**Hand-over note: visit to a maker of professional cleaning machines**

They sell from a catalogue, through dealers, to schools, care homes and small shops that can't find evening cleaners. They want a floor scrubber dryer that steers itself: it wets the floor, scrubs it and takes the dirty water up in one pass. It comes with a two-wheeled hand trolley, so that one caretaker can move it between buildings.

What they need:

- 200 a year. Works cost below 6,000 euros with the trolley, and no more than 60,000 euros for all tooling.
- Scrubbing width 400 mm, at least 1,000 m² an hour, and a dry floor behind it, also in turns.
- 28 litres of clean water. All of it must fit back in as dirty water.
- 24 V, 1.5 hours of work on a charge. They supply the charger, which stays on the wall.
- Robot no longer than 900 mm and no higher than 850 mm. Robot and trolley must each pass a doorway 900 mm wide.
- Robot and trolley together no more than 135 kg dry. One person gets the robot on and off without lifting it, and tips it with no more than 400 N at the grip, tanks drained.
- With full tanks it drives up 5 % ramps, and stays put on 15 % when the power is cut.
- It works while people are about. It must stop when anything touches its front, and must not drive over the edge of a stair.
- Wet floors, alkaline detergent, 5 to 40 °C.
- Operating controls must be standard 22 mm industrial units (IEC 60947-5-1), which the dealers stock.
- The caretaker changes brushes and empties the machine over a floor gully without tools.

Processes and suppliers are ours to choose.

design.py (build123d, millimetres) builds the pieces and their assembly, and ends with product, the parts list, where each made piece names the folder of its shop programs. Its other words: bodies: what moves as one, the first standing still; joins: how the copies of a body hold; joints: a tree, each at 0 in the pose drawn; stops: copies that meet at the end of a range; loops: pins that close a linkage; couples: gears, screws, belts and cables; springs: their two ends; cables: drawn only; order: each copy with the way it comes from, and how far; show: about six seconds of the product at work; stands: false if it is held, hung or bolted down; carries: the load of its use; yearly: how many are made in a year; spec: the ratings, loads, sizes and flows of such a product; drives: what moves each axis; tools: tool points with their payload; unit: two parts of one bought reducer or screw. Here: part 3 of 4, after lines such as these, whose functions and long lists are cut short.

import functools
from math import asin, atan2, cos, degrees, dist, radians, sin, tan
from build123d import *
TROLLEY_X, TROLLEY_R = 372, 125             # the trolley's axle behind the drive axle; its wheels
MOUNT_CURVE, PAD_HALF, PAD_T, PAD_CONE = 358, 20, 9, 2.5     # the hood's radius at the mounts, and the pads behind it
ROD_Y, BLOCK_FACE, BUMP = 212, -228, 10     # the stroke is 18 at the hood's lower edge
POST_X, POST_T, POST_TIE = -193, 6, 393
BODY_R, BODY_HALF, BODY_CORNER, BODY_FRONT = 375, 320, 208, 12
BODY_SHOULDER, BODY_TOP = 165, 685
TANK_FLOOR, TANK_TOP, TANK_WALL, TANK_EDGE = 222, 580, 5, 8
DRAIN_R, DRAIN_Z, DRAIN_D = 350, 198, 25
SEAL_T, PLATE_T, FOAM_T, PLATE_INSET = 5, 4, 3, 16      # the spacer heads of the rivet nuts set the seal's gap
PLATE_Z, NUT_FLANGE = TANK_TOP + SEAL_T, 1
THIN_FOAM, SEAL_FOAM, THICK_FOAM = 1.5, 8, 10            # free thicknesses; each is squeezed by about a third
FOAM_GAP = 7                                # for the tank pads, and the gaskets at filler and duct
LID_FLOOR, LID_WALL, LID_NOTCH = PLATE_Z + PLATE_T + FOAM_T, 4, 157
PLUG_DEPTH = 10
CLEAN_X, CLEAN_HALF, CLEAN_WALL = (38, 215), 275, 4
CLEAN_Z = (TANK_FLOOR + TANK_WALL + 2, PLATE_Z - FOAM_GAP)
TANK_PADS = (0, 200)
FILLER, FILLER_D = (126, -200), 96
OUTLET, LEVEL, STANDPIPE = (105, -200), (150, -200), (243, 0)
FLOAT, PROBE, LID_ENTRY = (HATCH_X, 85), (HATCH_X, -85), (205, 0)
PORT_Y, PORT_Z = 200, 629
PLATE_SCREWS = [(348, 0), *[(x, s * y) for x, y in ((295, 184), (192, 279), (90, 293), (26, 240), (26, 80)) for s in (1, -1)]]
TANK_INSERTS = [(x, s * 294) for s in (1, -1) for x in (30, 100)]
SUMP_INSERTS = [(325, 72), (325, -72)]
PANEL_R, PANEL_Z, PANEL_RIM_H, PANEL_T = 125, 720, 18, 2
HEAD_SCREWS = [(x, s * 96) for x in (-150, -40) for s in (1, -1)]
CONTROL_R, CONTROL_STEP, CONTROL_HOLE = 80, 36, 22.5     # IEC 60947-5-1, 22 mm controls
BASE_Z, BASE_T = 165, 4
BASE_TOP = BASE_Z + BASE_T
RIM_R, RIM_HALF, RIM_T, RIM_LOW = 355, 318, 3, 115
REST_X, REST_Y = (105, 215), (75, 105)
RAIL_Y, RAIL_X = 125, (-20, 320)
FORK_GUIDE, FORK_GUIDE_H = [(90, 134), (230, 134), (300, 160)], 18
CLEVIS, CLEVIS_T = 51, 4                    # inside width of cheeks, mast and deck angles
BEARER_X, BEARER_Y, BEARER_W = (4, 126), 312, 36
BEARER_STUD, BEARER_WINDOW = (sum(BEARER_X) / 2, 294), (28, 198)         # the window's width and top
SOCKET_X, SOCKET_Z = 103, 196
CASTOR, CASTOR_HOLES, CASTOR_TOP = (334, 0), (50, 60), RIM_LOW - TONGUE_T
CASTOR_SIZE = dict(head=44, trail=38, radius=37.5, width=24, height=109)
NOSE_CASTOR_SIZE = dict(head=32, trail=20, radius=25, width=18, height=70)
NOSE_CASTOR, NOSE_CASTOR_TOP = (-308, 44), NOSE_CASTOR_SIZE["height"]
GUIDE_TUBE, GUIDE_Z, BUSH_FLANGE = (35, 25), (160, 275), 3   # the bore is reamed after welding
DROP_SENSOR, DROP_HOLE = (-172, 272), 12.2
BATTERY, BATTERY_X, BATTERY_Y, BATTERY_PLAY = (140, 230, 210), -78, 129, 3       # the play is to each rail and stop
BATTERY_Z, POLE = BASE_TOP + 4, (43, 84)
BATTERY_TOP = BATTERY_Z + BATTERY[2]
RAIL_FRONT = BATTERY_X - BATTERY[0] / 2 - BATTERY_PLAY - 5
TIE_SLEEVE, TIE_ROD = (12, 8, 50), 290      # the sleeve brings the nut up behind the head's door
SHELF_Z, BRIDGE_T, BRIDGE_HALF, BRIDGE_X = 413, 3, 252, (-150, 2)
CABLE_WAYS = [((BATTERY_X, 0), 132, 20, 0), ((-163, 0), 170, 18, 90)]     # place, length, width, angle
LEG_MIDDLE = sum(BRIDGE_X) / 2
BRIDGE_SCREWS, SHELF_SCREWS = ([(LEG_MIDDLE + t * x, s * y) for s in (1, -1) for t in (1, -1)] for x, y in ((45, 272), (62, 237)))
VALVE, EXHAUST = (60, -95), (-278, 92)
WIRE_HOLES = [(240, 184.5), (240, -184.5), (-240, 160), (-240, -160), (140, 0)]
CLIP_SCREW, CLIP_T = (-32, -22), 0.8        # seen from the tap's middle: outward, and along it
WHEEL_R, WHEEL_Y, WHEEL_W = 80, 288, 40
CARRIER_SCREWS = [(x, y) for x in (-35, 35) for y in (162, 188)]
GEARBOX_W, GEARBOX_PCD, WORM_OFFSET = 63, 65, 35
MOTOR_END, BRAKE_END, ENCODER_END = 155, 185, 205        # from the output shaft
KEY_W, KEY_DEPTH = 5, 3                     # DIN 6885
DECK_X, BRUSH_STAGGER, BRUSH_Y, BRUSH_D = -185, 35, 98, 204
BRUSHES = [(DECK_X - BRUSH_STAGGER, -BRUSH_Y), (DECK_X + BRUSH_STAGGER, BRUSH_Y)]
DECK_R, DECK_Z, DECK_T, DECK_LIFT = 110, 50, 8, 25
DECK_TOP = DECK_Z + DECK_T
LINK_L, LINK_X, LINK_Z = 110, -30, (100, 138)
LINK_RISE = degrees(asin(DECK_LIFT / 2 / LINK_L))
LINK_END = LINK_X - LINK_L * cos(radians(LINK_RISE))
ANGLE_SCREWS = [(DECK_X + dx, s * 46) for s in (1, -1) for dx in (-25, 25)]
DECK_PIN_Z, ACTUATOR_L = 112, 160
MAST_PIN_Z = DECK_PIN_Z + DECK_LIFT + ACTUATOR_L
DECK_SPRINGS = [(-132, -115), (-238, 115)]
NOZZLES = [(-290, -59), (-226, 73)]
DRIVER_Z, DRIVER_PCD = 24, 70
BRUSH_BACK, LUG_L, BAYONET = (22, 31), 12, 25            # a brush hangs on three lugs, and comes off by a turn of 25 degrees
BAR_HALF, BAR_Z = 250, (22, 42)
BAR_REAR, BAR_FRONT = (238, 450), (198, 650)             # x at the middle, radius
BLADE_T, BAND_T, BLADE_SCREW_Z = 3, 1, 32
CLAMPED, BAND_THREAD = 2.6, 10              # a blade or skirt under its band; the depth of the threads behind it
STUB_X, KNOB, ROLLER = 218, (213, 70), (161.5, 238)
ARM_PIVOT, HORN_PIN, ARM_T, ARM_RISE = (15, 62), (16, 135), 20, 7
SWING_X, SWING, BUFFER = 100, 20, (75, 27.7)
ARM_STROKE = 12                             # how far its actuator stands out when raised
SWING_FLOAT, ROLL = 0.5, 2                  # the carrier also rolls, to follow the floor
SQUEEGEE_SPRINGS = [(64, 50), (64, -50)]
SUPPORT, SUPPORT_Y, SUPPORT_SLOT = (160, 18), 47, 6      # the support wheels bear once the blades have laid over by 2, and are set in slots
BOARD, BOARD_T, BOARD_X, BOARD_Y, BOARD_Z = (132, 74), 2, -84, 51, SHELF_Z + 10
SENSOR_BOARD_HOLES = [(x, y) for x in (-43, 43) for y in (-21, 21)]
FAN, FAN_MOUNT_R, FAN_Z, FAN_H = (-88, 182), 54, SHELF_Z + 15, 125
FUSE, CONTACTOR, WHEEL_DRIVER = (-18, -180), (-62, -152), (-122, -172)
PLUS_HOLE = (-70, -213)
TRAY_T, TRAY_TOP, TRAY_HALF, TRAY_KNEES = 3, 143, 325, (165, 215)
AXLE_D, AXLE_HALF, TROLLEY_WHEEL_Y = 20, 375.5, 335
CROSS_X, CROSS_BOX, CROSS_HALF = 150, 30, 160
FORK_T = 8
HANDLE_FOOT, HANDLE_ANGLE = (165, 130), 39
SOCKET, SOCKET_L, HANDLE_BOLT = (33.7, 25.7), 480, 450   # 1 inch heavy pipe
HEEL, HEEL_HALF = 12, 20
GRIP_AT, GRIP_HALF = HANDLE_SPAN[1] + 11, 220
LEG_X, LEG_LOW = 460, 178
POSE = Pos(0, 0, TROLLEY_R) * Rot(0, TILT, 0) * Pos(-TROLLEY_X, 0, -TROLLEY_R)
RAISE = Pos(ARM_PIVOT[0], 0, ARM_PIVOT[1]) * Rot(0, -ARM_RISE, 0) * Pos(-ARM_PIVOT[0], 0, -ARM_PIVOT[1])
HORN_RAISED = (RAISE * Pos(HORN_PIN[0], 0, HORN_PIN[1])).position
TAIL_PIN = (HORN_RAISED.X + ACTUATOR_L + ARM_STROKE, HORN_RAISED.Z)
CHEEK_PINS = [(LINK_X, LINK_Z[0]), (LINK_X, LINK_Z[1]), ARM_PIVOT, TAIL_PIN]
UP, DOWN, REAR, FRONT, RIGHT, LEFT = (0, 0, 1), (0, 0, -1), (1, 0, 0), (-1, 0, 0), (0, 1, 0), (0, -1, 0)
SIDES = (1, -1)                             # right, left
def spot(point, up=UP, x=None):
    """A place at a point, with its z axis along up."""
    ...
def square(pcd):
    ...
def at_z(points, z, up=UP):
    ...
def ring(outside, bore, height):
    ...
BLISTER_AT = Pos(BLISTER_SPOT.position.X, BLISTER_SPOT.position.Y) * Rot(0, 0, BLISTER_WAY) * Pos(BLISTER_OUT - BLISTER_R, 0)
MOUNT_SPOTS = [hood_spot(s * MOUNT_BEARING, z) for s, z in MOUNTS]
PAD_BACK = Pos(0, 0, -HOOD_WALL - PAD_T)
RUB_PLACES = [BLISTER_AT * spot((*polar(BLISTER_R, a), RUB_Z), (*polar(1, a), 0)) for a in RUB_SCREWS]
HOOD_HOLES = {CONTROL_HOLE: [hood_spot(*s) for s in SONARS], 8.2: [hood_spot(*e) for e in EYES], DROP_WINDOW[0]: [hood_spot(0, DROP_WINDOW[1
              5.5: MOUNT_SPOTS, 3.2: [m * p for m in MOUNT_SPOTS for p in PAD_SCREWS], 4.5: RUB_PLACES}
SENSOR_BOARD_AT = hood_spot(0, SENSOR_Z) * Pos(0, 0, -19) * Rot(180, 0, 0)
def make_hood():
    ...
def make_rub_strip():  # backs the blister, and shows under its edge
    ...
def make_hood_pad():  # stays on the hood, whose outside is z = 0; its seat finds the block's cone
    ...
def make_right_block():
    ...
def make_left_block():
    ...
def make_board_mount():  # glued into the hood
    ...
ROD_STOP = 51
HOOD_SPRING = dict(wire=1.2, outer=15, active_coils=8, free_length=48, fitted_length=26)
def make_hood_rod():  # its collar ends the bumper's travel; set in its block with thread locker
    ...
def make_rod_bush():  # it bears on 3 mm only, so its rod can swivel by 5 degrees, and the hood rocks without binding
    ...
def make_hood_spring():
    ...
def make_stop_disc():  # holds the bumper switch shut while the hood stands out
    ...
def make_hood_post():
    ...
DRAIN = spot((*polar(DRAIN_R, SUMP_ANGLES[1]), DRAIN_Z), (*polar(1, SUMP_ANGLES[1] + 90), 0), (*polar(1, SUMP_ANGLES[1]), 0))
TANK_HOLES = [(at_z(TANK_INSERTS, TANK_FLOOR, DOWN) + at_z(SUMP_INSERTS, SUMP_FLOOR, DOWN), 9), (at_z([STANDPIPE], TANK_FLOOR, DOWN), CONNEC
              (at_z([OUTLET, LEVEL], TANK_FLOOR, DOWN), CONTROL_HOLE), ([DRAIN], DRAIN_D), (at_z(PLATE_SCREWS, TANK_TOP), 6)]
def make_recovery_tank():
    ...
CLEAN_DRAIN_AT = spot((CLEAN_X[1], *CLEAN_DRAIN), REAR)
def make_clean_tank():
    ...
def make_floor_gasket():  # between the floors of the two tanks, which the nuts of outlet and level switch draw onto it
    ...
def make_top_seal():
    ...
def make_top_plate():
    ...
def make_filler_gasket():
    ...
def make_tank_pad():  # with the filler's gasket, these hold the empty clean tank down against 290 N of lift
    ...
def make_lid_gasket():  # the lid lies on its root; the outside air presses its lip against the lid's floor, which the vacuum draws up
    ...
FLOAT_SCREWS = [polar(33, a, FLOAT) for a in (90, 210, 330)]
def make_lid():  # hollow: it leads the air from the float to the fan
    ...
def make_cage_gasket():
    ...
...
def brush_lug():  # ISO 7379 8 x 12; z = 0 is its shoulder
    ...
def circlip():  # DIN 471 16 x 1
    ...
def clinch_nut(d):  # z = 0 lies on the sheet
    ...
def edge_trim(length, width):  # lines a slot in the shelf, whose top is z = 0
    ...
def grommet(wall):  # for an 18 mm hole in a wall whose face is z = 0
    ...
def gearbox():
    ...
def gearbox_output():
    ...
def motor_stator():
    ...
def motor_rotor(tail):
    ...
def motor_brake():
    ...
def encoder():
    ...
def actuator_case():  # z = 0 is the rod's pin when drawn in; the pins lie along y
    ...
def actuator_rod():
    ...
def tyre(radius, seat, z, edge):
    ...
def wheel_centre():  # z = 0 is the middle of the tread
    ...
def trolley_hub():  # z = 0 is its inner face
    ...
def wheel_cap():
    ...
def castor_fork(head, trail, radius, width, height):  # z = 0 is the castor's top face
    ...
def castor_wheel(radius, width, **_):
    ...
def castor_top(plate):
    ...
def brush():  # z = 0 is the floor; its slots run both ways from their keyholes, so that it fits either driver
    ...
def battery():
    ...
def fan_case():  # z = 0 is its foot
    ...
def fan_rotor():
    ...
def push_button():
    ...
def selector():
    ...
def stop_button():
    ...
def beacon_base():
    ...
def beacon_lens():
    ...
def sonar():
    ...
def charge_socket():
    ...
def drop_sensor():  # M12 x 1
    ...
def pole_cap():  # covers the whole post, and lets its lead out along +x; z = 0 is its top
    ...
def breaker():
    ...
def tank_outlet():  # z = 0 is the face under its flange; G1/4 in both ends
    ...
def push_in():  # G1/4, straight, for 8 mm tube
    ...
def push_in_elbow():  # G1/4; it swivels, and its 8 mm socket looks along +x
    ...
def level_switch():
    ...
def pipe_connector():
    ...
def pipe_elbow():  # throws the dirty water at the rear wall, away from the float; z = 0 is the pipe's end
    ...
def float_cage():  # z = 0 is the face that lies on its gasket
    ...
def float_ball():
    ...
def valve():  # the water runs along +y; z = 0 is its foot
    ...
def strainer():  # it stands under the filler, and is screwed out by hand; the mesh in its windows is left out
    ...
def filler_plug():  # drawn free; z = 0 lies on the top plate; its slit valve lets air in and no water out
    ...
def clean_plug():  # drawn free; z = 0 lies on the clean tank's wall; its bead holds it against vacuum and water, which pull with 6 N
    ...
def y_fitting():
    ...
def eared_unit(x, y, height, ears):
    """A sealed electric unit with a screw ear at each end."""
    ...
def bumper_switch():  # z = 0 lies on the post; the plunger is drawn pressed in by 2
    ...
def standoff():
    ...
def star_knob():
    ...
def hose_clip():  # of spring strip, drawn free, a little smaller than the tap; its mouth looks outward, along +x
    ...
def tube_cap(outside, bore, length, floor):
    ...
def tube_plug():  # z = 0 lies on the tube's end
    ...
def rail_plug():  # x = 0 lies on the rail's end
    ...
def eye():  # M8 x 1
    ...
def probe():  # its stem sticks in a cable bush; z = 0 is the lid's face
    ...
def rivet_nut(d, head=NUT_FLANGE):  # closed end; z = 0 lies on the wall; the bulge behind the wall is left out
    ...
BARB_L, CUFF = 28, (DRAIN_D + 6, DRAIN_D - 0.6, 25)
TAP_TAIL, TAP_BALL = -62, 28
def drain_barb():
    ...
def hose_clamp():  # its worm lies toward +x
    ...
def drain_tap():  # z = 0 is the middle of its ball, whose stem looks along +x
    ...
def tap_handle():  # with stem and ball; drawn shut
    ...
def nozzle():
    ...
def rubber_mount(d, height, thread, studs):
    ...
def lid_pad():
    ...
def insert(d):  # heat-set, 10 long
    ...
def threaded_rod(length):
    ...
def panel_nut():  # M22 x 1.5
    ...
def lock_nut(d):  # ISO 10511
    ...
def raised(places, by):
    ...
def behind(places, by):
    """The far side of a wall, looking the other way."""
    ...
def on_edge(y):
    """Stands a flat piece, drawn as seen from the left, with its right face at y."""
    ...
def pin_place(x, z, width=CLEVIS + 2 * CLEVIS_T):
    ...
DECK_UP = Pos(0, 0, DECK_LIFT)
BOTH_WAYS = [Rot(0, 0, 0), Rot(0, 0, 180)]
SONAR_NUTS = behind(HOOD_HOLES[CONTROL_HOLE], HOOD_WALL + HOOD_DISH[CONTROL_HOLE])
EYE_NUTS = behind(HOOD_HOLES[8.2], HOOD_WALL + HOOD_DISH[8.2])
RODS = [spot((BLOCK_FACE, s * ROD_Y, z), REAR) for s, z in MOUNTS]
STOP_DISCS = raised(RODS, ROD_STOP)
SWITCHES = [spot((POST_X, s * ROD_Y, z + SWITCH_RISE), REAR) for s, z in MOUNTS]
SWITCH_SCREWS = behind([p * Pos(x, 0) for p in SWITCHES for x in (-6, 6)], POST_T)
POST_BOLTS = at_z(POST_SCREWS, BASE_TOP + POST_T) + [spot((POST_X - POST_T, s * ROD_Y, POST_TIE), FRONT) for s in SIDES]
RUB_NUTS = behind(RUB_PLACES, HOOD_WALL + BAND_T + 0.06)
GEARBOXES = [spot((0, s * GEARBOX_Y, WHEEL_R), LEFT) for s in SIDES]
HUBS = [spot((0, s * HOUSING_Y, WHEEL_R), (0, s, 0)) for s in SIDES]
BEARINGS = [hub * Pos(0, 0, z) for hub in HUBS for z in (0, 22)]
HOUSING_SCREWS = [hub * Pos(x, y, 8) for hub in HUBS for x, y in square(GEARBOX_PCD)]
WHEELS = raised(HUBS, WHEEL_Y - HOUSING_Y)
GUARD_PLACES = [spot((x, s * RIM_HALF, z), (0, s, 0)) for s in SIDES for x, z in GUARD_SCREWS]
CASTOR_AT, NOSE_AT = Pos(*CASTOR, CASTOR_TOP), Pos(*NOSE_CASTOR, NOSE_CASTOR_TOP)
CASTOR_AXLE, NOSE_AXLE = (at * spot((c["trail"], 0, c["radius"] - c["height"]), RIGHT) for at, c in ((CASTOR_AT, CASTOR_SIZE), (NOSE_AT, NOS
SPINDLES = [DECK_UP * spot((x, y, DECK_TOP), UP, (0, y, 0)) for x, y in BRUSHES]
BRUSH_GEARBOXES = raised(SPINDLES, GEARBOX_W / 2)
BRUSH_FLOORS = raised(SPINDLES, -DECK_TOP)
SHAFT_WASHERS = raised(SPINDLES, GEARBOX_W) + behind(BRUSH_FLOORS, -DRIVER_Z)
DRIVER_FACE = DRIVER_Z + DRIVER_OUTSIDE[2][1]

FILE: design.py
BRUSH_SCREWS = [p * q for p in BRUSH_FLOORS for q in at_z(DRIVER_SCREWS, DRIVER_FACE, DOWN)]
BRUSH_LAG = (-BAYONET, BAYONET)             # the drag of the floor keeps each brush at the end of its slots
SKIRTS = [DECK_UP * Pos(*brush) * Rot(0, 0, way) for brush, way in zip(BRUSHES, SKIRT_WAYS)]
SKIRT_PLACES = [DECK_UP * p for p in raised(DECK_EDGE_HOLES, CLAMPED + BAND_T)]
SEATS = at_z(DECK_SPRINGS, DECK_TOP + DECK_LIFT) + at_z(DECK_SPRINGS, BASE_Z, DOWN)
DECK_PIN, MAST_PIN = (DECK_X, DECK_PIN_Z + DECK_LIFT), (DECK_X, MAST_PIN_Z)
LINK_PINS = [(LINK_END, z + DECK_LIFT / 2) for z in LINK_Z]
PIVOTS = [pin_place(*p) for p in (*CHEEK_PINS, MAST_PIN, *LINK_PINS, DECK_PIN)]
HORN = pin_place(HORN_RAISED.X, HORN_RAISED.Z, 32)
CLIPS = raised(PIVOTS, PIN_GRIP + 0.05) + raised([HORN], HORN_GRIP + 0.05)
SPACERS = [spot((x, s * (ARM_T / 2 + 0.25), z), (0, s, 0)) for x, z in (ARM_PIVOT, TAIL_PIN, MAST_PIN) for s in SIDES]
ARM_ACTUATOR = spot(HORN_RAISED, REAR, DOWN)
CARRIER_TOP = BAR_Z[1] + CLEVIS_T
BLADE_SCREWS = [RAISE * p for p in raised(REAR_HOLES + FRONT_HOLES, CLAMPED + BAND_T)]
REAR_CENTRE, FRONT_CENTRE = (RAISE * Pos(x - r, 0) for x, r in (BAR_REAR, BAR_FRONT))
ROLLERS = [RAISE * p for p in at_z(mirrored([ROLLER]), BAR_Z[1]) + [spot((SUPPORT[0], s * SUPPORT_Y, SUPPORT[1]), (0, s, 0)) for s in SIDES]]     # at the ends; under the carrier
SUPPORT_NUTS = behind(ROLLERS[2:], CLEVIS_T)
SQUEEGEE_SEATS = [SPRING_BAR_AT * p for p in at_z(SPRING_BAR_SEATS, CLEVIS_T)] + at_z(SQUEEGEE_SPRINGS, BASE_Z, DOWN)

CLEAN_FLOOR = CLEAN_Z[0] + CLEAN_WALL
PLUG_Z = LID_FLOOR - PLUG_DEPTH
BEARERS = [Pos(BEARER_STUD[0], 0) * p for p in BOTH_WAYS]
SOCKET_AT = spot((SOCKET_X, -BEARER_Y, SOCKET_Z), LEFT)
DROP_SENSORS = at_z(mirrored([DROP_SENSOR]), BASE_Z, DOWN) + [FRONT_DROP]
DROP_NUTS = behind(DROP_SENSORS[:2], BASE_T) + behind([FRONT_DROP], BRIDGE_T)
GUIDE_ENDS = [spot((*NOSE_CASTOR, GUIDE_Z[0] - BUSH_FLANGE)), spot((*NOSE_CASTOR, GUIDE_Z[1] + BUSH_FLANGE), DOWN)]
CONNECTORS = [Pos(*STANDPIPE, TANK_FLOOR + TANK_WALL), spot((*EXHAUST, BASE_Z), DOWN)]
TAP = TAP_FOOT * spot((0, 0, DRAIN_Z), RIGHT)
CUFFS = [DRAIN * Pos(0, 0, BARB_L - CUFF[2]), TAP * Pos(0, 0, TAP_TAIL)]
WATER_Z = BASE_TOP + 25
VALVE_INLET, Y_FITTING = (spot((VALVE[0], VALVE[1] + s * 18, WATER_Z), (0, s, 0)) for s in (-1, 1))
OUTLET_ELBOW = spot((*OUTLET, CLEAN_FLOOR - 26), DOWN, (-1, 1, 0))
LID_PADS = mirrored([(55, 262)])
TRIMS = [Pos(*place, SHELF_Z) * Rot(0, 0, angle) for place, _, _, angle in CABLE_WAYS]
POLES = [(BATTERY_X + POLE[0], s * BATTERY_Y + t * POLE[1]) for s in SIDES for t in SIDES]
POLE_CAPS = [spot((*p, BATTERY_TOP + 16), DOWN, lead) for p, lead in zip(POLES, (LEFT, LEFT, LEFT, FRONT))]
LEGS = [Pos(LEG_MIDDLE, 0) * p for p in BOTH_WAYS]
TIE_TOP = BATTERY_TOP + BRIDGE_T + TIE_SLEEVE[2]
DUCT_AT = Pos(*FAN, FAN_Z + FAN_H)
BUTTONS = [CONTROLS[k] for k in (0, -2, 3, -3)]
SELECTORS = [Pos(*CONTROLS[k], PANEL_Z) * Rot(0, 0, a) for k, a in ((1, 110), (4, 20), (-4, 160))]

AXLE_ENDS = [spot((0, s * TROLLEY_WHEEL_Y, TROLLEY_R), (0, s, 0)) for s in SIDES]
HANDLE = spot((HANDLE_FOOT[0], 0, HANDLE_FOOT[1]), (cos(radians(HANDLE_ANGLE)), 0, sin(radians(HANDLE_ANGLE))))
HANDLE_SCREW = HANDLE * spot((0, -SOCKET[0] / 2, HANDLE_BOLT), LEFT)
GRIPS = [HANDLE * spot((0, s * (GRIP_HALF + 4), GRIP_AT), (0, -s, 0)) for s in SIDES]

if __name__ == "__main__":
    assembly = Compound(children=[
        # chassis
        POSE * Pos(0, 0, BASE_Z) * make_base_plate(),  # Base plate-1
        POSE * make_rim(),  # Rim-1
        *[POSE * Pos(0, s * RAIL_Y, (BASE_Z + RIM_LOW) / 2) * make_rail() for s in SIDES],  # Rail
        *[POSE * Pos(RAIL_X[0], s * RAIL_Y, (BASE_Z + RIM_LOW) / 2) * rail_plug() for s in SIDES],  # Rail plug
        *[POSE * spot((0, 0, RIM_LOW - FORK_GUIDE_H / 2), (0, 0, s)) * make_fork_guide() for s in SIDES],  # Fork guide
        *[POSE * on_edge(y) * make_cheek() for y in (CLEVIS / 2 + CLEVIS_T, -CLEVIS / 2)],  # Cheek
        POSE * make_mast(),  # Mast-1
        *[POSE * Pos(sum(REST_X) / 2, 0) * p * make_tank_rest() for p in BOTH_WAYS],  # Tank rest
        *[POSE * p * clinch_nut(6) for p in at_z(BASE_NUTS, BASE_Z, DOWN)],  # Base nut
        POSE * make_castor_bracket(),  # Castor bracket-1
        *[POSE * Pos(BATTERY_X + s * (BATTERY_X - RAIL_FRONT - 2.5), 0, BASE_TOP) * make_battery_rail() for s in SIDES],  # Battery rail
        *[POSE * Pos(BATTERY_X - 35, s * (BATTERY_Y - BATTERY[1] / 2 - BATTERY_PLAY - 2.5), BASE_TOP) * Rot(0, 0, 90) * make_battery_stop() for s in SIDES],  # Battery stop
        *[POSE * p * grommet(BASE_T) for p in at_z(WIRE_HOLES + NOZZLES, BASE_TOP) + HEAD_PORTS],  # Grommet
        *[POSE * on_edge(y) * make_wheel_guard() for y in (RIM_HALF - RIM_T, RIM_T + 2 - RIM_HALF)],  # Wheel guard
        *[POSE * on_edge(y) * make_rim_filler() for y in (RIM_HALF, RIM_T - RIM_HALF)],  # Rim filler
        *[POSE * p * clinch_nut(4) for p in behind(GUARD_PLACES, RIM_T + 2)],  # Guard nut
        *[POSE * p * button_screw(4, 8) for p in GUARD_PLACES],  # Guard screw
        POSE * CASTOR_AT * castor_top(True),  # Castor plate-1
        POSE * CASTOR_AT * castor_fork(**CASTOR_SIZE),  # Castor fork-1
        POSE * CASTOR_AXLE * castor_wheel(**CASTOR_SIZE),  # Castor wheel-1
        *[POSE * p * button_screw(6, 10) for p in at_z(CASTOR_SCREWS, CASTOR_TOP - 3, DOWN)],  # Castor screw
        POSE * Pos(*NOSE_CASTOR, GUIDE_Z[0]) * make_guide_tube(),  # Guide tube-1
        POSE * on_edge(NOSE_CASTOR[1] + CLEVIS_T / 2) * make_castor_rib(),  # Castor rib-1
        *[POSE * p * make_guide_bush() for p in GUIDE_ENDS],  # Guide bush
        POSE * NOSE_AT * make_castor_post(),  # Castor post-1
        POSE * NOSE_AT * make_castor_sleeve(),  # Castor sleeve-1
        POSE * NOSE_AT * Pos(0, 0, BUSH_FLANGE) * make_castor_spring(),  # Castor spring-1
        POSE * NOSE_AT * Pos(0, 0, CASTOR_POST_L) * ring(30, 8.4, 2),  # Castor post washer-1
        POSE * NOSE_AT * Pos(0, 0, CASTOR_POST_L + 2) * button_screw(8, 16),  # Castor post screw-1
        POSE * NOSE_AT * castor_top(False),  # Nose castor stud-1
        POSE * NOSE_AT * castor_fork(**NOSE_CASTOR_SIZE),  # Nose castor fork-1
        POSE * NOSE_AXLE * castor_wheel(**NOSE_CASTOR_SIZE),  # Nose castor wheel-1
        POSE * make_sensor_bracket(),  # Sensor bracket-1
        *[POSE * p * drop_sensor() for p in DROP_SENSORS],  # Drop sensor
        *[POSE * p * nut(12, 18, 6) for p in DROP_NUTS],  # Drop sensor nut
        # wheel drives, right and left
        *[POSE * p * make_wheel_carrier() for p in BOTH_WAYS],  # Wheel carrier

        *[POSE * p * button_screw(6, 10) for p in at_z(mirrored(CARRIER_SCREWS), BASE_TOP)],  # Carrier screw
        *[POSE * p * gearbox() for p in GEARBOXES],  # Wheel gearbox
        *[POSE * p * gearbox_output() for p in GEARBOXES],  # Wheel worm wheel
        *[POSE * p * motor_stator() for p in GEARBOXES],  # Wheel motor
        *[POSE * p * motor_rotor(BRAKE_END + 10) for p in GEARBOXES],  # Wheel rotor
        *[POSE * p * motor_brake() for p in GEARBOXES],  # Wheel brake
        *[POSE * p * encoder() for p in GEARBOXES],  # Wheel encoder
        *[POSE * p * make_bearing_housing() for p in HUBS],  # Bearing housing
        *[POSE * p * cap_screw(6, 25) for p in HOUSING_SCREWS],  # Housing screw
        *[POSE * p * ring(40, 24.4, 12) for p in BEARINGS],  # Bearing outer ring
        *[POSE * p * ring(24.4, 17, 12) for p in BEARINGS],  # Bearing inner ring
        *[POSE * p * ring(30, 17, 7) for p in raised(HUBS, WEB_Z[1])],  # Lip seal
        *[POSE * p * make_wheel_shaft() for p in HUBS],  # Wheel shaft
        *[POSE * p * Pos(d / 2 - KEY_DEPTH, 0, z) * key(length) for p in HUBS for d, z, length in WHEEL_KEYS],  # Wheel key
        *[POSE * p * wheel_centre() for p in WHEELS],  # Wheel centre
        *[POSE * p * tyre(WHEEL_R, 58, (-WHEEL_W / 2, WHEEL_W / 2), 8) for p in WHEELS],  # Wheel tyre
        *[POSE * p * ring(20, 5.3, 2) for p in raised(WHEELS, 14)],  # Wheel washer
        *[POSE * p * button_screw(5, 12) for p in raised(WHEELS, 16)],  # Wheel screw
        # brush deck; the left brush comes first
        POSE * DECK_UP * make_deck(),  # Deck-1
        *[POSE * DECK_UP * Pos(DECK_X, 0) * p * make_deck_angle() for p in BOTH_WAYS],  # Deck angle
        *[POSE * DECK_UP * p * cap_screw(6, 12) for p in at_z(ANGLE_SCREWS, DECK_TOP + CLEVIS_T)],  # Angle screw
        *[POSE * Pos(LINK_X, 0, z) * Rot(0, LINK_RISE, 0) * make_link() for z in LINK_Z],  # Link
        *[POSE * p * make_pivot_pin() for p in PIVOTS],  # Pivot pin
        *[POSE * p * e_clip(6, 12, 0.7) for p in CLIPS],  # Pin clip
        *[POSE * p * make_pin_spacer() for p in SPACERS],  # Pin spacer
        *[POSE * p * actuator_case() for p in (Pos(DECK_PIN[0], 0, DECK_PIN[1]), ARM_ACTUATOR * Pos(0, 0, ARM_STROKE))],  # Actuator case
        *[POSE * p * actuator_rod() for p in (Pos(DECK_PIN[0], 0, DECK_PIN[1]), ARM_ACTUATOR)],  # Actuator rod
        *[POSE * p * make_spring_seat() for p in SEATS],  # Spring seat
        *[POSE * p * cap_screw(4, 12) for p in raised(SEATS + SQUEEGEE_SEATS, 6)],  # Seat screw
        *[POSE * p * make_deck_spring() for p in raised(SEATS[:2], 3)],  # Deck spring
        *[POSE * p * gearbox() for p in BRUSH_GEARBOXES],  # Brush gearbox
        *[POSE * p * gearbox_output() for p in BRUSH_GEARBOXES],  # Brush worm wheel
        *[POSE * p * motor_stator() for p in BRUSH_GEARBOXES],  # Brush motor
        *[POSE * p * motor_rotor(MOTOR_END - 1) for p in BRUSH_GEARBOXES],  # Brush rotor
        *[POSE * DECK_UP * p * button_screw(6, 20) for p in at_z(DECK_GEARBOX_SCREWS, DECK_Z, DOWN)],  # Gearbox screw
        *[POSE * p * make_brush_shaft() for p in SPINDLES],  # Brush shaft
        *[POSE * p * Pos(d / 2 - KEY_DEPTH, 0, z) * key(length) for p in SPINDLES for d, z, length in BRUSH_KEYS[:1]],  # Brush key
        *[POSE * p * Pos(d / 2 - KEY_DEPTH, 0, z) * key(length) for p in SPINDLES for d, z, length in BRUSH_KEYS[1:]],  # Driver key
        *[POSE * p * ring(20, 5.3, 2) for p in SHAFT_WASHERS],  # Shaft washer
        *[POSE * p * button_screw(5, 12) for p in raised(SHAFT_WASHERS, 2)],  # Shaft screw
        *[POSE * p * make_brush_driver() for p in raised(BRUSH_FLOORS, DRIVER_Z)],  # Brush driver
        *[POSE * p * make_brush_cushion() for p in raised(BRUSH_FLOORS, DRIVER_FACE - CUSHION[2])],  # Brush cushion
        *[POSE * p * Rot(0, 0, lag) * brush() for p, lag in zip(BRUSH_FLOORS, BRUSH_LAG)],  # Brush
        *[POSE * p * brush_lug() for p in BRUSH_SCREWS],  # Brush screw
        *[POSE * p * make_skirt() for p in SKIRTS],  # Skirt
        *[POSE * p * make_skirt_band() for p in SKIRTS],  # Skirt band
        *[POSE * p * button_screw(4, 12) for p in SKIRT_PLACES],  # Skirt screw
        *[POSE * DECK_UP * p * nozzle() for p in at_z(NOZZLES, DECK_TOP)],  # Nozzle
        # squeegee
        POSE * RAISE * make_lift_arm(),  # Lift arm-1
        POSE * SPRING_BAR_AT * make_spring_bar(),  # Spring bar-1
        *[POSE * SPRING_BAR_AT * p * button_screw(5, 16) for p in at_z(SPRING_BAR_SCREWS, CLEVIS_T)],  # Spring bar screw
        *[POSE * p * make_squeegee_seat() for p in SQUEEGEE_SEATS],  # Squeegee seat
        *[POSE * p * make_squeegee_spring() for p in raised(SQUEEGEE_SEATS[:2], 3)],  # Squeegee spring
        POSE * HORN * make_horn_pin(),  # Horn pin-1
        POSE * RAISE * Pos(SWING_X, 0, CARRIER_TOP) * make_swing_pin(),  # Swing pin-1
        POSE * RAISE * Pos(SWING_X, 0, ARM_Z[1] + SWING_FLOAT + 0.1) * ring(20, 10.5, 2),  # Swing washer-1
        POSE * RAISE * Pos(SWING_X, 0, ARM_Z[1] + SWING_FLOAT + 2.3) * e_clip(8, 16, 1),  # Swing clip-1
        POSE * RAISE * spot((SWING_X, 0, BAR_Z[1]), DOWN) * button_screw(6, 12),  # Swing screw-1
        POSE * RAISE * Pos(0, 0, BAR_Z[1]) * make_squeegee_carrier(),  # Squeegee carrier-1
        *[POSE * RAISE * p * rubber_mount(15, 12, 4, (6, 0)) for p in at_z(mirrored([BUFFER]), CARRIER_TOP)],  # Buffer
        *[POSE * RAISE * p * star_knob() for p in at_z(mirrored([KNOB]), CARRIER_TOP)],  # Knob
        POSE * RAISE * make_squeegee_bar(),  # Squeegee bar-1
        POSE * RAISE * Pos(STUB_X, 0, BAR_Z[1]) * make_hose_stub(),  # Hose stub-1
        POSE * REAR_CENTRE * make_rear_blade(),  # Rear blade-1
        POSE * REAR_CENTRE * make_rear_band(),  # Rear band-1
        POSE * FRONT_CENTRE * make_front_blade(),  # Front blade-1
        POSE * FRONT_CENTRE * make_front_band(),  # Front band-1
        *[POSE * p * button_screw(4, 12) for p in BLADE_SCREWS],  # Blade screw
        *[POSE * p * make_end_roller() for p in raised(ROLLERS, 0.2)],  # End roller
        *[POSE * p * make_roller_sleeve() for p in ROLLERS],  # Roller sleeve
        *[POSE * p * button_screw(5, 25) for p in raised(ROLLERS, 12)],  # Roller screw
        *[POSE * p * lock_nut(5) for p in SUPPORT_NUTS],  # Support nut
        # tanks and plumbing
        POSE * make_recovery_tank(),  # Recovery tank-1
        *[POSE * p * rivet_nut(6) for p in TANK_HOLES[0][0]],  # Tank nut
        POSE * BEARERS[0] * make_bearer(),  # Bearer-1
        POSE * BEARERS[1] * make_socket_bearer(),  # Socket bearer-1
        *[POSE * p * hex_bolt(16) for p in at_z(TANK_INSERTS, TANK_FLOOR - NUT_FLANGE - BRIDGE_T, DOWN)],  # Tank bolt
        *[POSE * p * cap_screw(8, 20) for p in at_z(BASE_THREADS[8], BASE_Z, DOWN)],  # Bearer bolt
        *[POSE * p * lock_nut(8) for p in at_z(BASE_THREADS[8], BASE_TOP + BRIDGE_T)],  # Bearer nut
        *[POSE * p * make_sump_spacer() for p in at_z(SUMP_INSERTS, BASE_TOP)],  # Sump spacer
        *[POSE * p * cap_screw(6, 20) for p in at_z(SUMP_INSERTS, BASE_Z, DOWN)],  # Sump screw
        POSE * SOCKET_AT * charge_socket(),  # Charge socket-1
        POSE * behind([SOCKET_AT], -6)[0] * tube_cap(31, 27.4, 6, 2),  # Socket cap-1
        POSE * behind([SOCKET_AT], BRIDGE_T)[0] * panel_nut(),  # Socket nut-1
        *[POSE * p * pipe_connector() for p in CONNECTORS],  # Pipe connector
        *[POSE * p * nut(36, 46, 8) for p in behind(CONNECTORS[:1], TANK_WALL) + behind(CONNECTORS[1:], BASE_T)],  # Connector nut
        POSE * Pos(*STANDPIPE, TANK_FLOOR + TANK_WALL + 4) * make_standpipe(),  # Standpipe-1
        POSE * Pos(*STANDPIPE, TANK_FLOOR + TANK_WALL + 4 + STANDPIPE_SIZE[2]) * pipe_elbow(),  # Pipe elbow-1
        POSE * DRAIN * drain_barb(),  # Drain barb-1
        *[POSE * p * ring(*CUFF) for p in CUFFS],  # Drain cuff
        *[POSE * p * hose_clamp() for p in raised(CUFFS, 6.5)],  # Hose clamp
        POSE * TAP_FOOT * Pos(0, 0, BASE_TOP) * hose_clip(),  # Hose clip-1
        POSE * Pos(*CLIP, BASE_TOP + CLIP_T) * cap_screw(4, 8),  # Clip screw-1
        POSE * TAP * drain_tap(),  # Drain tap-1
        POSE * TAP * tap_handle(),  # Tap handle-1
        POSE * Pos(0, 0, TANK_FLOOR + TANK_WALL) * make_floor_gasket(),  # Floor gasket-1
        POSE * make_clean_tank(),  # Clean tank-1
        POSE * Pos(*OUTLET, CLEAN_FLOOR) * tank_outlet(),  # Tank outlet-1
        POSE * Pos(*OUTLET, CLEAN_FLOOR + 4) * strainer(),  # Strainer-1
        POSE * OUTLET_ELBOW * push_in_elbow(),  # Outlet elbow-1
        POSE * Pos(*LEVEL, CLEAN_FLOOR) * level_switch(),  # Level switch-1
        *[POSE * p * panel_nut() for p in at_z([OUTLET, LEVEL], TANK_FLOOR, DOWN)],  # Outlet nut
        POSE * Pos(*VALVE, BASE_TOP) * valve(),  # Valve-1
        *[POSE * p * cap_screw(4, 8) for p in at_z(VALVE_SCREWS, BASE_TOP + 2)],  # Valve screw
        POSE * VALVE_INLET * push_in(),  # Valve inlet-1
        POSE * Y_FITTING * y_fitting(),  # Y fitting-1
        POSE * Pos(*FILLER, PLATE_Z - THICK_FOAM) * make_filler_gasket(),  # Filler gasket-1
        *[POSE * Pos(sum(CLEAN_X) / 2, y, PLATE_Z - THICK_FOAM) * make_tank_pad() for y in TANK_PADS],  # Tank pad
        POSE * Pos(*FILLER, PLATE_Z + PLATE_T) * filler_plug(),  # Filler plug-1
        POSE * CLEAN_DRAIN_AT * clean_plug(),  # Clean plug-1
        POSE * Pos(0, 0, TANK_TOP + (SEAL_T - SEAL_FOAM) / 2) * make_top_seal(),  # Top seal-1
        POSE * Pos(0, 0, PLATE_Z) * make_top_plate(),  # Top plate-1
        *[POSE * p * rivet_nut(4, SEAL_T) for p in at_z(PLATE_SCREWS, TANK_TOP)],  # Plate nut
        *[POSE * p * button_screw(4, 16) for p in at_z(PLATE_SCREWS, PLATE_Z + PLATE_T)],  # Plate screw
        POSE * Pos(0, 0, PLATE_Z + PLATE_T) * make_lid_gasket(),  # Lid gasket-1
        *[POSE * p * lid_pad() for p in at_z(LID_PADS, PLATE_Z + PLATE_T, DOWN)],  # Lid pad
        POSE * make_lid(),  # Lid-1
        *[POSE * p * rivet_nut(4) for p in at_z(FLOAT_SCREWS, PLUG_Z, DOWN)],  # Cage nut
        POSE * Pos(0, 0, PLUG_Z - (NUT_FLANGE + THIN_FOAM) / 2) * make_cage_gasket(),  # Cage gasket-1
        POSE * Pos(*FLOAT, PLUG_Z - NUT_FLANGE) * float_cage(),  # Float cage-1
        POSE * Pos(*FLOAT, PLUG_Z - NUT_FLANGE - 45) * float_ball(),  # Float ball-1
        *[POSE * p * button_screw(4, 12) for p in at_z(FLOAT_SCREWS, PLUG_Z - NUT_FLANGE - 3, DOWN)],  # Cage screw
        POSE * spot((*PROBE, PLUG_Z), DOWN) * probe(),  # Level probe-1
        *[POSE * p * cable_bush() for p in (Pos(*LID_ENTRY, BODY_TOP), spot((*PROBE, PLUG_Z), DOWN), NECK_PORT)],  # Cable bush
        # batteries, shelf and head
        *[POSE * p * make_battery_mat() for p in (Pos(0, 0, BASE_TOP), spot((0, 0, BATTERY_Z), DOWN))],  # Battery mat
        *[POSE * Pos(BATTERY_X, s * BATTERY_Y, BATTERY_Z) * battery() for s in SIDES],  # Battery
        *[POSE * p * pole_cap() for p in POLE_CAPS],  # Pole cap
        POSE * Pos(BATTERY_X, 0, TIE_TOP + 10) * threaded_rod(TIE_ROD),  # Tie rod-1
        POSE * Pos(BATTERY_X, 0, BATTERY_TOP) * make_battery_bar(),  # Battery bar-1
        POSE * Pos(BATTERY_X, 0, BATTERY_TOP + BRIDGE_T) * make_tie_sleeve(),  # Tie sleeve-1
        *[POSE * p * lock_nut(6) for p in (spot((BATTERY_X, 0, BASE_Z), DOWN), Pos(BATTERY_X, 0, TIE_TOP))],  # Tie nut
        *[POSE * p * make_bridge_leg() for p in LEGS],  # Bridge leg
        *[POSE * leg * p * clinch_nut(6) for leg in LEGS for p in behind(LEG_NUTS, BRIDGE_T)],  # Leg nut
        POSE * make_bridge(),  # Bridge-1
        POSE * Pos(*PLUS_HOLE, SHELF_Z) * grommet(BRIDGE_T),  # Shelf grommet-1
        POSE * TRIMS[0] * edge_trim(*CABLE_WAYS[0][1:3]),  # Middle trim-1
        POSE * TRIMS[1] * edge_trim(*CABLE_WAYS[1][1:3]),  # Front trim-1
        *[POSE * p * clinch_nut(6) for p in POST_NUTS],  # Post nut
        *[POSE * p * clinch_nut(5) for p in at_z(FAN_MOUNTS, SHELF_Z - BRIDGE_T, DOWN)],  # Mount nut
        *[POSE * p * clinch_nut(4) for p in at_z(UNIT_SCREWS, SHELF_Z - BRIDGE_T, DOWN)],  # Unit nut
        *[POSE * p * cap_screw(6, 12) for p in at_z(BRIDGE_SCREWS, BASE_TOP + BRIDGE_T) + at_z(SHELF_SCREWS, SHELF_Z)],  # Bridge screw
        *[POSE * p * standoff() for p in at_z(STANDOFFS, SHELF_Z)],  # Standoff
        POSE * Pos(BOARD_X, BOARD_Y, BOARD_Z) * make_control_board(),  # Control board-1
        POSE * Pos(BOARD_X, -BOARD_Y, BOARD_Z) * make_power_board(),  # Power board-1
        *[POSE * p * cap_screw(3, 6) for p in at_z(STANDOFFS, BOARD_Z + BOARD_T)],  # Board screw
        POSE * Pos(*FUSE, SHELF_Z) * breaker(),  # Main fuse-1
        POSE * Pos(*CONTACTOR, SHELF_Z) * eared_unit(40, 44, 50, 28),  # Contactor-1
        POSE * Pos(*WHEEL_DRIVER, SHELF_Z) * eared_unit(54, 78, 30, 46),  # Wheel driver-1
        *[POSE * p * cap_screw(4, 8) for p in at_z(UNIT_SCREWS, SHELF_Z + 3)],  # Unit screw
        *[POSE * p * rubber_mount(20, FAN_Z - SHELF_Z, 5, (6, 12)) for p in at_z(FAN_MOUNTS, SHELF_Z)],  # Fan mount
        POSE * Pos(*FAN, FAN_Z) * fan_case(),  # Fan case-1
        POSE * Pos(*FAN, FAN_Z) * fan_rotor(),  # Fan rotor-1
        *[POSE * p * lock_nut(5) for p in at_z(FAN_MOUNTS, FAN_Z + 4)],  # Fan nut
        POSE * DUCT_AT * make_air_duct(),  # Air duct-1
        *[POSE * DUCT_AT * p * cap_screw(4, 12) for p in at_z(DUCT_SCREWS, 4)],  # Duct screw
        POSE * spot((BODY_FRONT - FOAM_GAP, PORT_Y, PORT_Z), REAR) * make_duct_gasket(),  # Duct gasket-1
        POSE * make_head(),  # Head-1
        *[POSE * p * rivet_nut(4) for p in HEAD_NUTS],  # Head nut
        *[POSE * p * button_screw(4, 12) for p in at_z(HEAD_SCREWS, SHELF_Z - BRIDGE_T, DOWN)],  # Head screw
        POSE * DOOR_AT * Pos(0, 0, 1) * make_head_door(),  # Head door-1
        *[POSE * DOOR_AT * p * button_screw(4, 12) for p in at_z(DOOR_SCREWS, 4)],  # Door screw
        # panel
        POSE * Pos(0, 0, PANEL_Z - PANEL_T) * make_panel_rim(),  # Panel rim-1
        POSE * Pos(0, 0, PANEL_Z - PANEL_T) * make_panel_face(),  # Panel face-1
        *[POSE * p * button_screw(4, 12) for p in at_z(PANEL_SCREWS, PANEL_Z)],  # Panel screw
        *[POSE * p * push_button() for p in at_z(BUTTONS, PANEL_Z)],  # Button
        POSE * Pos(*CONTROLS[2], PANEL_Z) * push_button(),  # Start button-1
        *[POSE * p * selector() for p in SELECTORS],  # Selector
        POSE * Pos(*CONTROLS[-1], PANEL_Z) * ring(38, CONTROL_HOLE, 0.5),  # Stop collar-1
        POSE * Pos(*CONTROLS[-1], PANEL_Z + 0.5) * stop_button(),  # Stop button-1
        POSE * Pos(0, 0, PANEL_Z) * beacon_base(),  # Beacon base-1
        POSE * Pos(0, 0, PANEL_Z) * beacon_lens(),  # Beacon lens-1
        *[POSE * p * panel_nut() for p in at_z([(0, 0), *CONTROLS.values()], PANEL_Z - PANEL_T, DOWN)],  # Panel nut
        # hood and its sprung mounts
        *[POSE * Pos(0, s * ROD_Y) * make_hood_post() for s in SIDES],  # Hood post
        *[POSE * p * cap_screw(6, 16) for p in POST_BOLTS],  # Post screw
        *[POSE * p * make_rod_bush() for p in raised(RODS, HOOD_SPRING["fitted_length"])],  # Rod bush
        *[POSE * p * circlip() for p in raised(RODS, HOOD_SPRING["fitted_length"] + 3.3 + POST_T)],  # Bush clip
        *[POSE * p * bumper_switch() for p in SWITCHES],  # Bumper switch
        *[POSE * p * cap_screw(3, 12) for p in SWITCH_SCREWS],  # Switch screw
        POSE * make_right_block(),  # Right block-1
        POSE * make_left_block(),  # Left block-1
        *[POSE * p * insert(6) for p in RODS],  # Block insert
        *[POSE * p * PAD_BACK * Pos(0, 0, PAD_CONE) * insert(5) for p in MOUNT_SPOTS],  # Hood insert
        *[POSE * p * make_hood_rod() for p in RODS],  # Hood rod
        *[POSE * p * make_hood_spring() for p in RODS],  # Hood spring
        *[POSE * p * make_stop_disc() for p in STOP_DISCS],  # Stop disc
        *[POSE * p * lock_nut(6) for p in raised(STOP_DISCS, 2)],  # Rod nut
        POSE * make_hood(),  # Hood-1
        *[POSE * p * make_hood_pad() for p in MOUNT_SPOTS],  # Hood pad
        *[POSE * p * button_screw(5, 20) for p in MOUNT_SPOTS],  # Hood screw
        *[POSE * p * tapping_screw(2.9, 13) for p in HOOD_HOLES[3.2]],  # Block screw
        POSE * BLISTER_AT * make_rub_strip(),  # Rub strip-1
        *[POSE * p * button_screw(4, 12) for p in RUB_PLACES],  # Rub screw
        *[POSE * p * lock_nut(4) for p in RUB_NUTS],  # Rub nut
        POSE * make_board_mount(),  # Board mount-1
        POSE * SENSOR_BOARD_AT * make_sensor_board(),  # Sensor board-1
        *[POSE * SENSOR_BOARD_AT * p * tapping_screw(2.9, 9.5) for p in at_z(SENSOR_BOARD_HOLES, BOARD_T)],  # Sensor board screw
        *[POSE * p * sonar() for p in HOOD_HOLES[CONTROL_HOLE]],  # Sonar
        *[POSE * p * panel_nut() for p in SONAR_NUTS],  # Sonar nut
        *[POSE * p * eye() for p in HOOD_HOLES[8.2]],  # Eye
        *[POSE * p * nut(8, 13, 4) for p in EYE_NUTS],  # Eye nut
        # trolley
        Pos() * make_tray(),  # Tray-1
        *[on_edge(s * RAIL_Y + FORK_T / 2) * make_fork() for s in SIDES],  # Fork
        spot((0, 0, TROLLEY_R), RIGHT) * make_axle(),  # Axle-1
        spot((CROSS_X, 0, TROLLEY_R), RIGHT) * make_cross_box(),  # Cross box-1
        spot((CROSS_X, -TRAY_HALF, TROLLEY_R), RIGHT) * make_cross_tube(),  # Cross tube-1
        *[spot((CROSS_X, s * TRAY_HALF, TROLLEY_R), (0, s, 0)) * tube_plug() for s in SIDES],  # Tube plug
        Pos() * make_tab(),  # Tab-1
        spot((HANDLE_FOOT[0] - HEEL / 2, 0, TROLLEY_R + (CROSS_BOX + HEEL) / 2), RIGHT) * make_heel(),  # Heel-1
        HANDLE * make_handle_socket(),  # Handle socket-1
        Pos(LEG_X, 0, LEG_LOW + 5) * make_leg(),  # Leg-1
        Pos(LEG_X, 0, LEG_LOW) * tube_cap(34, 0.97 * LEG_TUBE[0], 48, 5),  # Leg foot-1
        HANDLE * make_handle(),  # Handle-1
        HANDLE_SCREW * hex_bolt(45),  # Handle bolt-1
        behind([HANDLE_SCREW], SOCKET[0])[0] * lock_nut(6),  # Handle nut-1
        HANDLE * spot((0, -GRIP_HALF, GRIP_AT), RIGHT) * make_grip_bar(),  # Grip bar-1

        *[p * tube_cap(30, 0.97 * GRIP_BAR[0], 115, 4) for p in GRIPS],  # Grip
        *[p * make_axle_collar() for p in behind(AXLE_ENDS, 0.25)],  # Axle collar
        *[p * trolley_hub() for p in AXLE_ENDS],  # Trolley hub
        *[p * tyre(TROLLEY_R, 99, (0, 55), 12) for p in AXLE_ENDS],  # Trolley tyre
        *[p * ring(24, 8.4, 2) for p in raised(AXLE_ENDS, AXLE_HALF - TROLLEY_WHEEL_Y)],  # Axle washer
        *[p * button_screw(8, 16) for p in raised(AXLE_ENDS, AXLE_HALF - TROLLEY_WHEEL_Y + 2)],  # Axle screw
        *[p * wheel_cap() for p in AXLE_ENDS],  # Wheel cap
    ])


# ---------------------------------------------------------------- product
def point(p, frame=POSE):
    return [round(c, 3) for c in (frame * Pos(Vector(p.position if isinstance(p, Location) else p))).position]


def way(v, frame=POSE):
    """A direction, or the z axis of a place, as it lies in the product."""
    v = v.z_axis.direction if isinstance(v, Location) else Vector(v)
    return [round(c, 6) for c in (frame * Pos(v)).position - frame.position]


def copies(name, count, first=1):
    return [f"{name}-{n}" for n in range(first, first + count)]


def nth(n, *names):
    return [f"{name}-{n}" for name in names]


def share(name, each, n):
    """The copies that belong to the nth of several like units."""
    return copies(name, each, each * (n - 1) + 1)


def made(material, finish, *names, **more):
    return {name: {"folder": name.lower().replace(" ", "_"), "material": material, "finish": finish, **more} for name in names}


def standard(size, *names, **more):
    return {name: {"bought": size, **more} for name in names}


def bought(name, what, material, finish, grams, *threads, **more):
    return {name: {"bought": what, "material": material, "finish": finish, "grams": grams, **({"threads": list(threads)} if threads else {}), **more}}


def thread(male, d, pitch, low, high, place=Pos()):
    return {"male": male, "d": d, "pitch": pitch, "from": point((0, 0, high), place), "to": point((0, 0, low), place)}


def m22(length):
    return thread(True, 22, 1.5, -length, 0)


STEEL, STAINLESS, TURNING_STEEL = "mild steel S235", "stainless steel 304", "stainless steel 303"
ALUMINIUM, SHEET_ALUMINIUM, ACETAL = "aluminium 6061-T6", "aluminium 5052-H32", "acetal (POM)"
HOOD_RED, TANK_RED, BUTTON_RED = "#e0200e plastic", "#bd1424 plastic", "#d8202a plastic"
WHEEL_MOTOR = "worm gearbox motor 24 V 120 W 3000 rpm 30:1, hollow shaft 14, with encoder and spring-applied brake 24 V 6 W 0.4 N m"
BRUSH_MOTOR = "worm gearbox motor 24 V 150 W 3000 rpm 15:1, hollow shaft 14"
ACTUATOR, SUCTION_FAN = "linear actuator 24 V 20 W 500 N, self-locking, stroke to 40 by adjustable end switches", "bypass suction fan motor 24 V 250 W 10 kPa"
REAR_CASTOR, FRONT_CASTOR = "swivel castor 75 mm with plate, 100 kg", "swivel castor 50 mm with M8 stud, 50 kg"
DRIVE_WHEEL, TROLLEY_WHEEL = "drive wheel 160 x 40, non-marking polyurethane, bore 15 with keyway", "trolley wheel 250 x 55, solid rubber, plain bore 20"
BEACON, FLOAT_VALVE, DRAIN_TAP = "flashing beacon 24 V 2 W, M22 stem", "float shut-off with cage", "ball valve DN20 with 25 mm hose tail"
GEARBOX_THREADS = [thread(False, 6, 1, -14, 0, p) for p in at_z(square(GEARBOX_PCD), GEARBOX_W / 2) + at_z(square(GEARBOX_PCD), -GEARBOX_W / 2, DOWN)]
QUARTER_INCH = thread(True, 13, 1.337, -8, 0)
LOCKED = " with locking patch"
BLOCKS = ["Right block", "Left block"]

PIECES = {
    **made("ABS", HOOD_RED, "Hood"),
    **made("ABS", "black plastic", "Panel rim", "Head door", "Rim filler"),
    **made("HDPE", TANK_RED, "Recovery tank", "Lid", "Head"),
    **made("HDPE", "white plastic", "Clean tank"),
    **made("PA12", "dark grey plastic", *BLOCKS, "Hood pad", "Board mount", "Air duct"),
    **made("PVC", "grey plastic", "Standpipe"),
    **made(ACETAL, "black plastic", "Rod bush", "Sump spacer", "Link", "Pin spacer", "Lift arm", "End roller", "Axle collar", "Guide bush", "Castor sleeve", "Squeegee seat"),
    **made("rubber EPDM", "black rubber", "Floor gasket", "Battery mat", "Skirt", "Rear blade", "Front blade", "Lid gasket"),
    **made("foam", "black rubber", "Top seal", "Cage gasket", "Filler gasket", "Brush cushion", "Duct gasket", "Tank pad"),
    **made(STEEL, "black paint", "Base plate", "Rim", "Rail", "Cheek", "Mast", "Castor bracket", "Battery rail", "Battery stop", "Bearer", "Tank rest", "Bridge", "Hood post", "Battery bar",
           "Socket bearer", "Bridge leg", "Fork guide", "Guide tube", "Castor rib", "Sensor bracket"),
    **made(STEEL, "light grey paint", "Wheel guard"),
    **made(STEEL, "zinc steel", "Tray", "Fork", "Heel", "Cross box", "Cross tube", "Tab", "Leg", "Grip bar"),
    **made("structural steel S355", "black paint", "Wheel carrier"),
    **made("structural steel S355", "zinc steel", "Handle socket", "Handle"),
    **made("alloy steel 42CrMo4", "zinc steel", "Axle"),
    **made(STAINLESS, "stainless steel", "Stop disc", "Hood spring", "Deck spring", "Deck angle", "Skirt band", "Rear band", "Front band", "Squeegee carrier",
           "Rub strip", "Spring bar", "Squeegee spring", "Castor spring", "Tie sleeve"),
    **made(TURNING_STEEL, "stainless steel", "Wheel shaft", "Brush shaft", "Pivot pin", "Horn pin", "Swing pin", "Roller sleeve", "Castor post"),
    **made(TURNING_STEEL, "stainless steel", "Hood rod", threads=[thread(True, 6, 1, -9, -2), thread(True, 6, 1, ROD_STOP + 1.6, ROD_STOP + 11)]),
    **made(ALUMINIUM, "black paint", "Bearing housing", "Deck", "Spring seat", "Brush driver", "Squeegee bar", "Hose stub"),
    **made(SHEET_ALUMINIUM, "black paint", "Top plate"),
    **made(SHEET_ALUMINIUM, "#e4e0d6 paint", "Panel face"),
    **made("FR4", "green plastic", "Control board", "Power board", "Sensor board"),
    **standard("ISO4762 M3x6 A2", "Board screw"),
    **standard("ISO4762 M3x12 A2", "Switch screw"),
    **standard("ISO4762 M4x8 A2", "Clip screw", "Valve screw", "Unit screw"),
    **standard("ISO4762 M4x12 A2" + LOCKED, "Duct screw", "Seat screw"),
    **standard("ISO4762 M6x12 A2" + LOCKED, "Bridge screw", "Angle screw"),
    **standard("ISO4762 M6x16 A2" + LOCKED, "Post screw"),
    **standard("ISO4762 M6x20 A2" + LOCKED, "Sump screw"),
    **standard("ISO4762 M6x25 A2" + LOCKED, "Housing screw"),
    **standard("ISO4762 M8x20 A2" + LOCKED, "Bearer bolt"),
    **standard("ISO7380 M4x8 A2", "Guard screw"),
    **standard("ISO7380 M4x12 A2", "Skirt screw", "Blade screw", "Cage screw", "Head screw", "Door screw", "Panel screw", "Rub screw"),
    **standard("ISO7380 M4x16 A2", "Plate screw"),
    **standard("ISO7380 M5x12 A2" + LOCKED, "Wheel screw", "Shaft screw"),
    **standard("ISO7380 M5x16 A2", "Spring bar screw"),
    **standard("ISO7380 M5x20 A2", "Hood screw"),
    **standard("ISO7380 M5x25 A2" + LOCKED, "Roller screw"),
    **standard("ISO7380 M6x10 A2" + LOCKED, "Carrier screw", "Castor screw"),
    **standard("ISO7380 M6x12 A2" + LOCKED, "Swing screw"),
    **standard("ISO7380 M6x20 A2" + LOCKED, "Gearbox screw"),
    **standard("ISO7380 M8x16 A2" + LOCKED, "Castor post screw", "Axle screw"),
    **standard("ISO4017 M6x16 A2", "Tank bolt"),
    **standard("ISO4017 M6x45 A2", "Handle bolt"),
    **standard("CLINCH M4", "Guard nut", "Unit nut", material=STAINLESS),
    **standard("CLINCH M5", "Mount nut", material=STAINLESS),
    **standard("CLINCH M6", "Base nut", "Post nut", "Leg nut", material=STAINLESS),
    **standard("TAPPING 2.9x13 A2", "Block screw"),
    **standard("TAPPING 2.9x9.5 A2", "Sensor board screw"),
    **standard(f"ROD M6x{TIE_ROD} A2", "Tie rod"),
    **standard("ISO10511 M4", "Rub nut", material=STAINLESS),
    **standard("ISO7040 M5", "Fan nut", "Support nut", material=STAINLESS),
    **standard("ISO7040 M6", "Tie nut", "Rod nut", "Handle nut", material=STAINLESS),
    **standard("ISO7040 M8", "Bearer nut", material=STAINLESS),
    **standard("ISO4035 M8x1", "Eye nut", material=STAINLESS),
    **standard("ISO4035 M12x1", "Drop sensor nut", material=STAINLESS),
    **standard("ISO7089 M10", "Swing washer", material=STAINLESS),
    **standard("DIN6799 6", "Pin clip"),
    **standard("DIN6799 8", "Swing clip"),
    **standard("INSERT M5x10", "Hood insert"),
    **standard("INSERT M6x10", "Block insert"),
    **standard("BEARING 6203", "Bearing outer ring", "Bearing inner ring"),
    **standard("FOOT 20x3", "Lid pad"),
    **bought("Bush clip", "circlip DIN 471 16 x 1", "stainless spring steel 301", "stainless steel", 0.9, flexible=True),
    **bought("Cable bush", "push-in sealing bush with strain relief, 4 mm lead in 12 mm hole", "rubber EPDM", "black rubber", 2),
    **bought("Middle trim", "edge trim for 3 mm sheet, 285 long", "rubber EPDM", "black rubber", 5),
    **bought("Front trim", "edge trim for 3 mm sheet, 360 long", "rubber EPDM", "black rubber", 6),
    **bought("Pole cap", "insulating boot for 16 mm terminal", "rubber EPDM", "black rubber", 4),
    **bought("Pipe elbow", "elbow 90 degrees for 32 mm pipe", "PVC", "grey plastic", 28),
    **{name: bought(name, "closed-end rivet nut M4 with seal", STAINLESS, "stainless steel", 2, thread(False, 4, 0.7, -11, 1))[name] for name in ("Cage nut", "Head nut")},
    **bought("Plate nut", "closed-end rivet nut M4 with seal and 5 mm spacer head", STAINLESS, "stainless steel", 3, thread(False, 4, 0.7, -11, SEAL_T)),
    **bought("Brush screw", "shoulder screw ISO 7379 8 x 12, M6, A2" + LOCKED, STAINLESS, "stainless steel", 12, thread(True, 6, 1, -11, 0)),
    **bought("Castor post washer", "washer 8.4 x 30 x 2", STAINLESS, "stainless steel", 10),
    **bought("Wheel washer", "washer 5.3 x 20 x 2", STAINLESS, "stainless steel", 5),
    **bought("Shaft washer", "washer 5.3 x 20 x 2", STAINLESS, "stainless steel", 5),
    **bought("Axle washer", "washer ISO 7093 8.4 x 24 x 2", STEEL, "zinc steel", 6),
    **bought("Wheel key", "parallel key DIN 6885 A 5 x 5 x 25", "steel C45", "steel", 5),
    **bought("Brush key", "parallel key DIN 6885 A 5 x 5 x 25", "steel C45", "steel", 5),
    **bought("Driver key", "parallel key DIN 6885 A 5 x 5 x 14", "steel C45", "steel", 3),
    **bought("Lip seal", "shaft seal 17 x 30 x 7 NBR", "rubber NBR", "black rubber", 7),
    **bought("Grommet", "cable grommet 18 x 13 x 4", "rubber EPDM", "black rubber", 2),
    **bought("Shelf grommet", "cable grommet 18 x 13 x 3", "rubber EPDM", "black rubber", 2),
    **bought("Tank nut", "closed-end rivet nut M6 with seal", STAINLESS, "stainless steel", 5, thread(False, 6, 1, -14, 1)),
    **bought("Standoff", "hexagon spacer M3 x 10, male and female", "brass C360", "brass", 2, thread(True, 3, 0.5, -5, 0), thread(False, 3, 0.5, 3, 10)),
    **{name: bought(name, "lock nut M22 x 1.5", "PA6", "black plastic", 2, thread(False, 22, 1.5, 0, 5))[name] for name in ("Socket nut", "Outlet nut", "Panel nut", "Sonar nut")},
    **bought("Connector nut", "lock nut M36 x 2", "PVC", "grey plastic", 9, thread(False, 36, 2, 0, 8)),
    **bought("Castor plate", REAR_CASTOR, STEEL, "zinc steel", 110),
    **bought("Castor fork", REAR_CASTOR, STEEL, "zinc steel", 210),
    **bought("Castor wheel", REAR_CASTOR, "PA6", "grey plastic", 110),
    **bought("Nose castor stud", FRONT_CASTOR, STEEL, "zinc steel", 35, thread(True, 8, 1.25, 0, 14)),
    **bought("Nose castor fork", FRONT_CASTOR, STEEL, "zinc steel", 85),
    **bought("Nose castor wheel", FRONT_CASTOR, "PA6", "grey plastic", 40),
    **bought("Wheel gearbox", WHEEL_MOTOR, "aluminium A380", "aluminium", 750, *GEARBOX_THREADS),
    **bought("Wheel worm wheel", WHEEL_MOTOR, "phosphor bronze", "bronze", 350),
    **bought("Wheel motor", WHEEL_MOTOR, STEEL, "black paint", 1100),
    **bought("Wheel rotor", WHEEL_MOTOR, "steel C45", "steel", 550),
    **bought("Wheel brake", WHEEL_MOTOR, STEEL, "zinc steel", 280),
    **bought("Wheel encoder", WHEEL_MOTOR, "PA6", "black plastic", 40),
    **bought("Brush gearbox", BRUSH_MOTOR, "aluminium A380", "aluminium", 750, *GEARBOX_THREADS),
    **bought("Brush worm wheel", BRUSH_MOTOR, "phosphor bronze", "bronze", 350),
    **bought("Brush motor", BRUSH_MOTOR, STEEL, "black paint", 1100),
    **bought("Brush rotor", BRUSH_MOTOR, "steel C45", "steel", 550),
    **bought("Wheel centre", DRIVE_WHEEL, "aluminium A356", "aluminium", 420),
    **bought("Wheel tyre", DRIVE_WHEEL, "TPU", "#a9abb0 plastic", 430),
    **bought("Actuator case", ACTUATOR, "aluminium 6063-T6", "aluminium", 420),
    **bought("Actuator rod", ACTUATOR, STAINLESS, "stainless steel", 110),
    **bought("Brush", "disc brush 204 mm, polypropylene bristles, three-lug bayonet", "PP", "dark grey plastic", 480),
    **bought("Nozzle", "nozzle M8 with push-in socket for 6 mm tube", ACETAL, "white plastic", 1, thread(True, 8, 1.25, -10, 0)),
    **bought("Buffer", "rubber buffer 15 x 12 with M4 stud", "rubber NR", "black rubber", 4, thread(True, 4, 0.7, -6, 0)),
    **bought("Knob", "star knob 40 with M8 x 20 stud", "PA6", "black plastic", 28, thread(True, 8, 1.25, -20, 0)),
    **bought("Socket cap", "sealing cap for 28 mm socket", "rubber EPDM", "black rubber", 3),
    **bought("Charge socket", "charge socket 3-pole 24 V 16 A, M22", "PA6", "black plastic", 22, m22(24)),
    **bought("Pipe connector", "tank connector with seal, 32 mm socket and hose tail", "PVC", "grey plastic", 45, thread(True, 36, 2, -20, 0)),
    **bought("Drain barb", "spin-weld hose barb 25 mm", "HDPE", "black plastic", 6),
    **bought("Drain cuff", "soft cuff 25 mm of a stretch hose 1:4", "TPE", "light grey plastic", 8),
    **bought("Hose clamp", "worm drive hose clamp DIN 3017, 25 to 40", STAINLESS, "stainless steel", 18),
    **bought("Hose clip", "spring tool clip 36 mm on an angle foot", "stainless spring steel 301", "stainless steel", 12, flexible=True),
    **bought("Drain tap", DRAIN_TAP, "PVC", "grey plastic", 55),
    **bought("Tap handle", DRAIN_TAP, "PVC", "black plastic", 12),
    **bought("Filler plug", "sealing plug for 96 mm hole, with slit vent valve", "rubber EPDM", "black rubber", 45),
    **bought("Clean plug", "sealing plug with grip, for 24 mm hole in 4 mm wall", "rubber EPDM", "black rubber", 7),
    **bought("Tank outlet", "tank connector M22 with seal, G1/4 inside", "PP", "black plastic", 14, m22(26), thread(False, 13, 1.337, -6, 4), thread(False, 13, 1.337, -26, -16)),
    **bought("Outlet elbow", "push-in swivel elbow G1/4, for 8 mm tube", ACETAL, "black plastic", 8, QUARTER_INCH),
    **bought("Valve inlet", "push-in fitting G1/4, for 8 mm tube", ACETAL, "black plastic", 5, QUARTER_INCH),
    **bought("Level switch", "reed float switch 24 V 0.5 A, M22 with seal", "PP", "white plastic", 24, m22(24)),
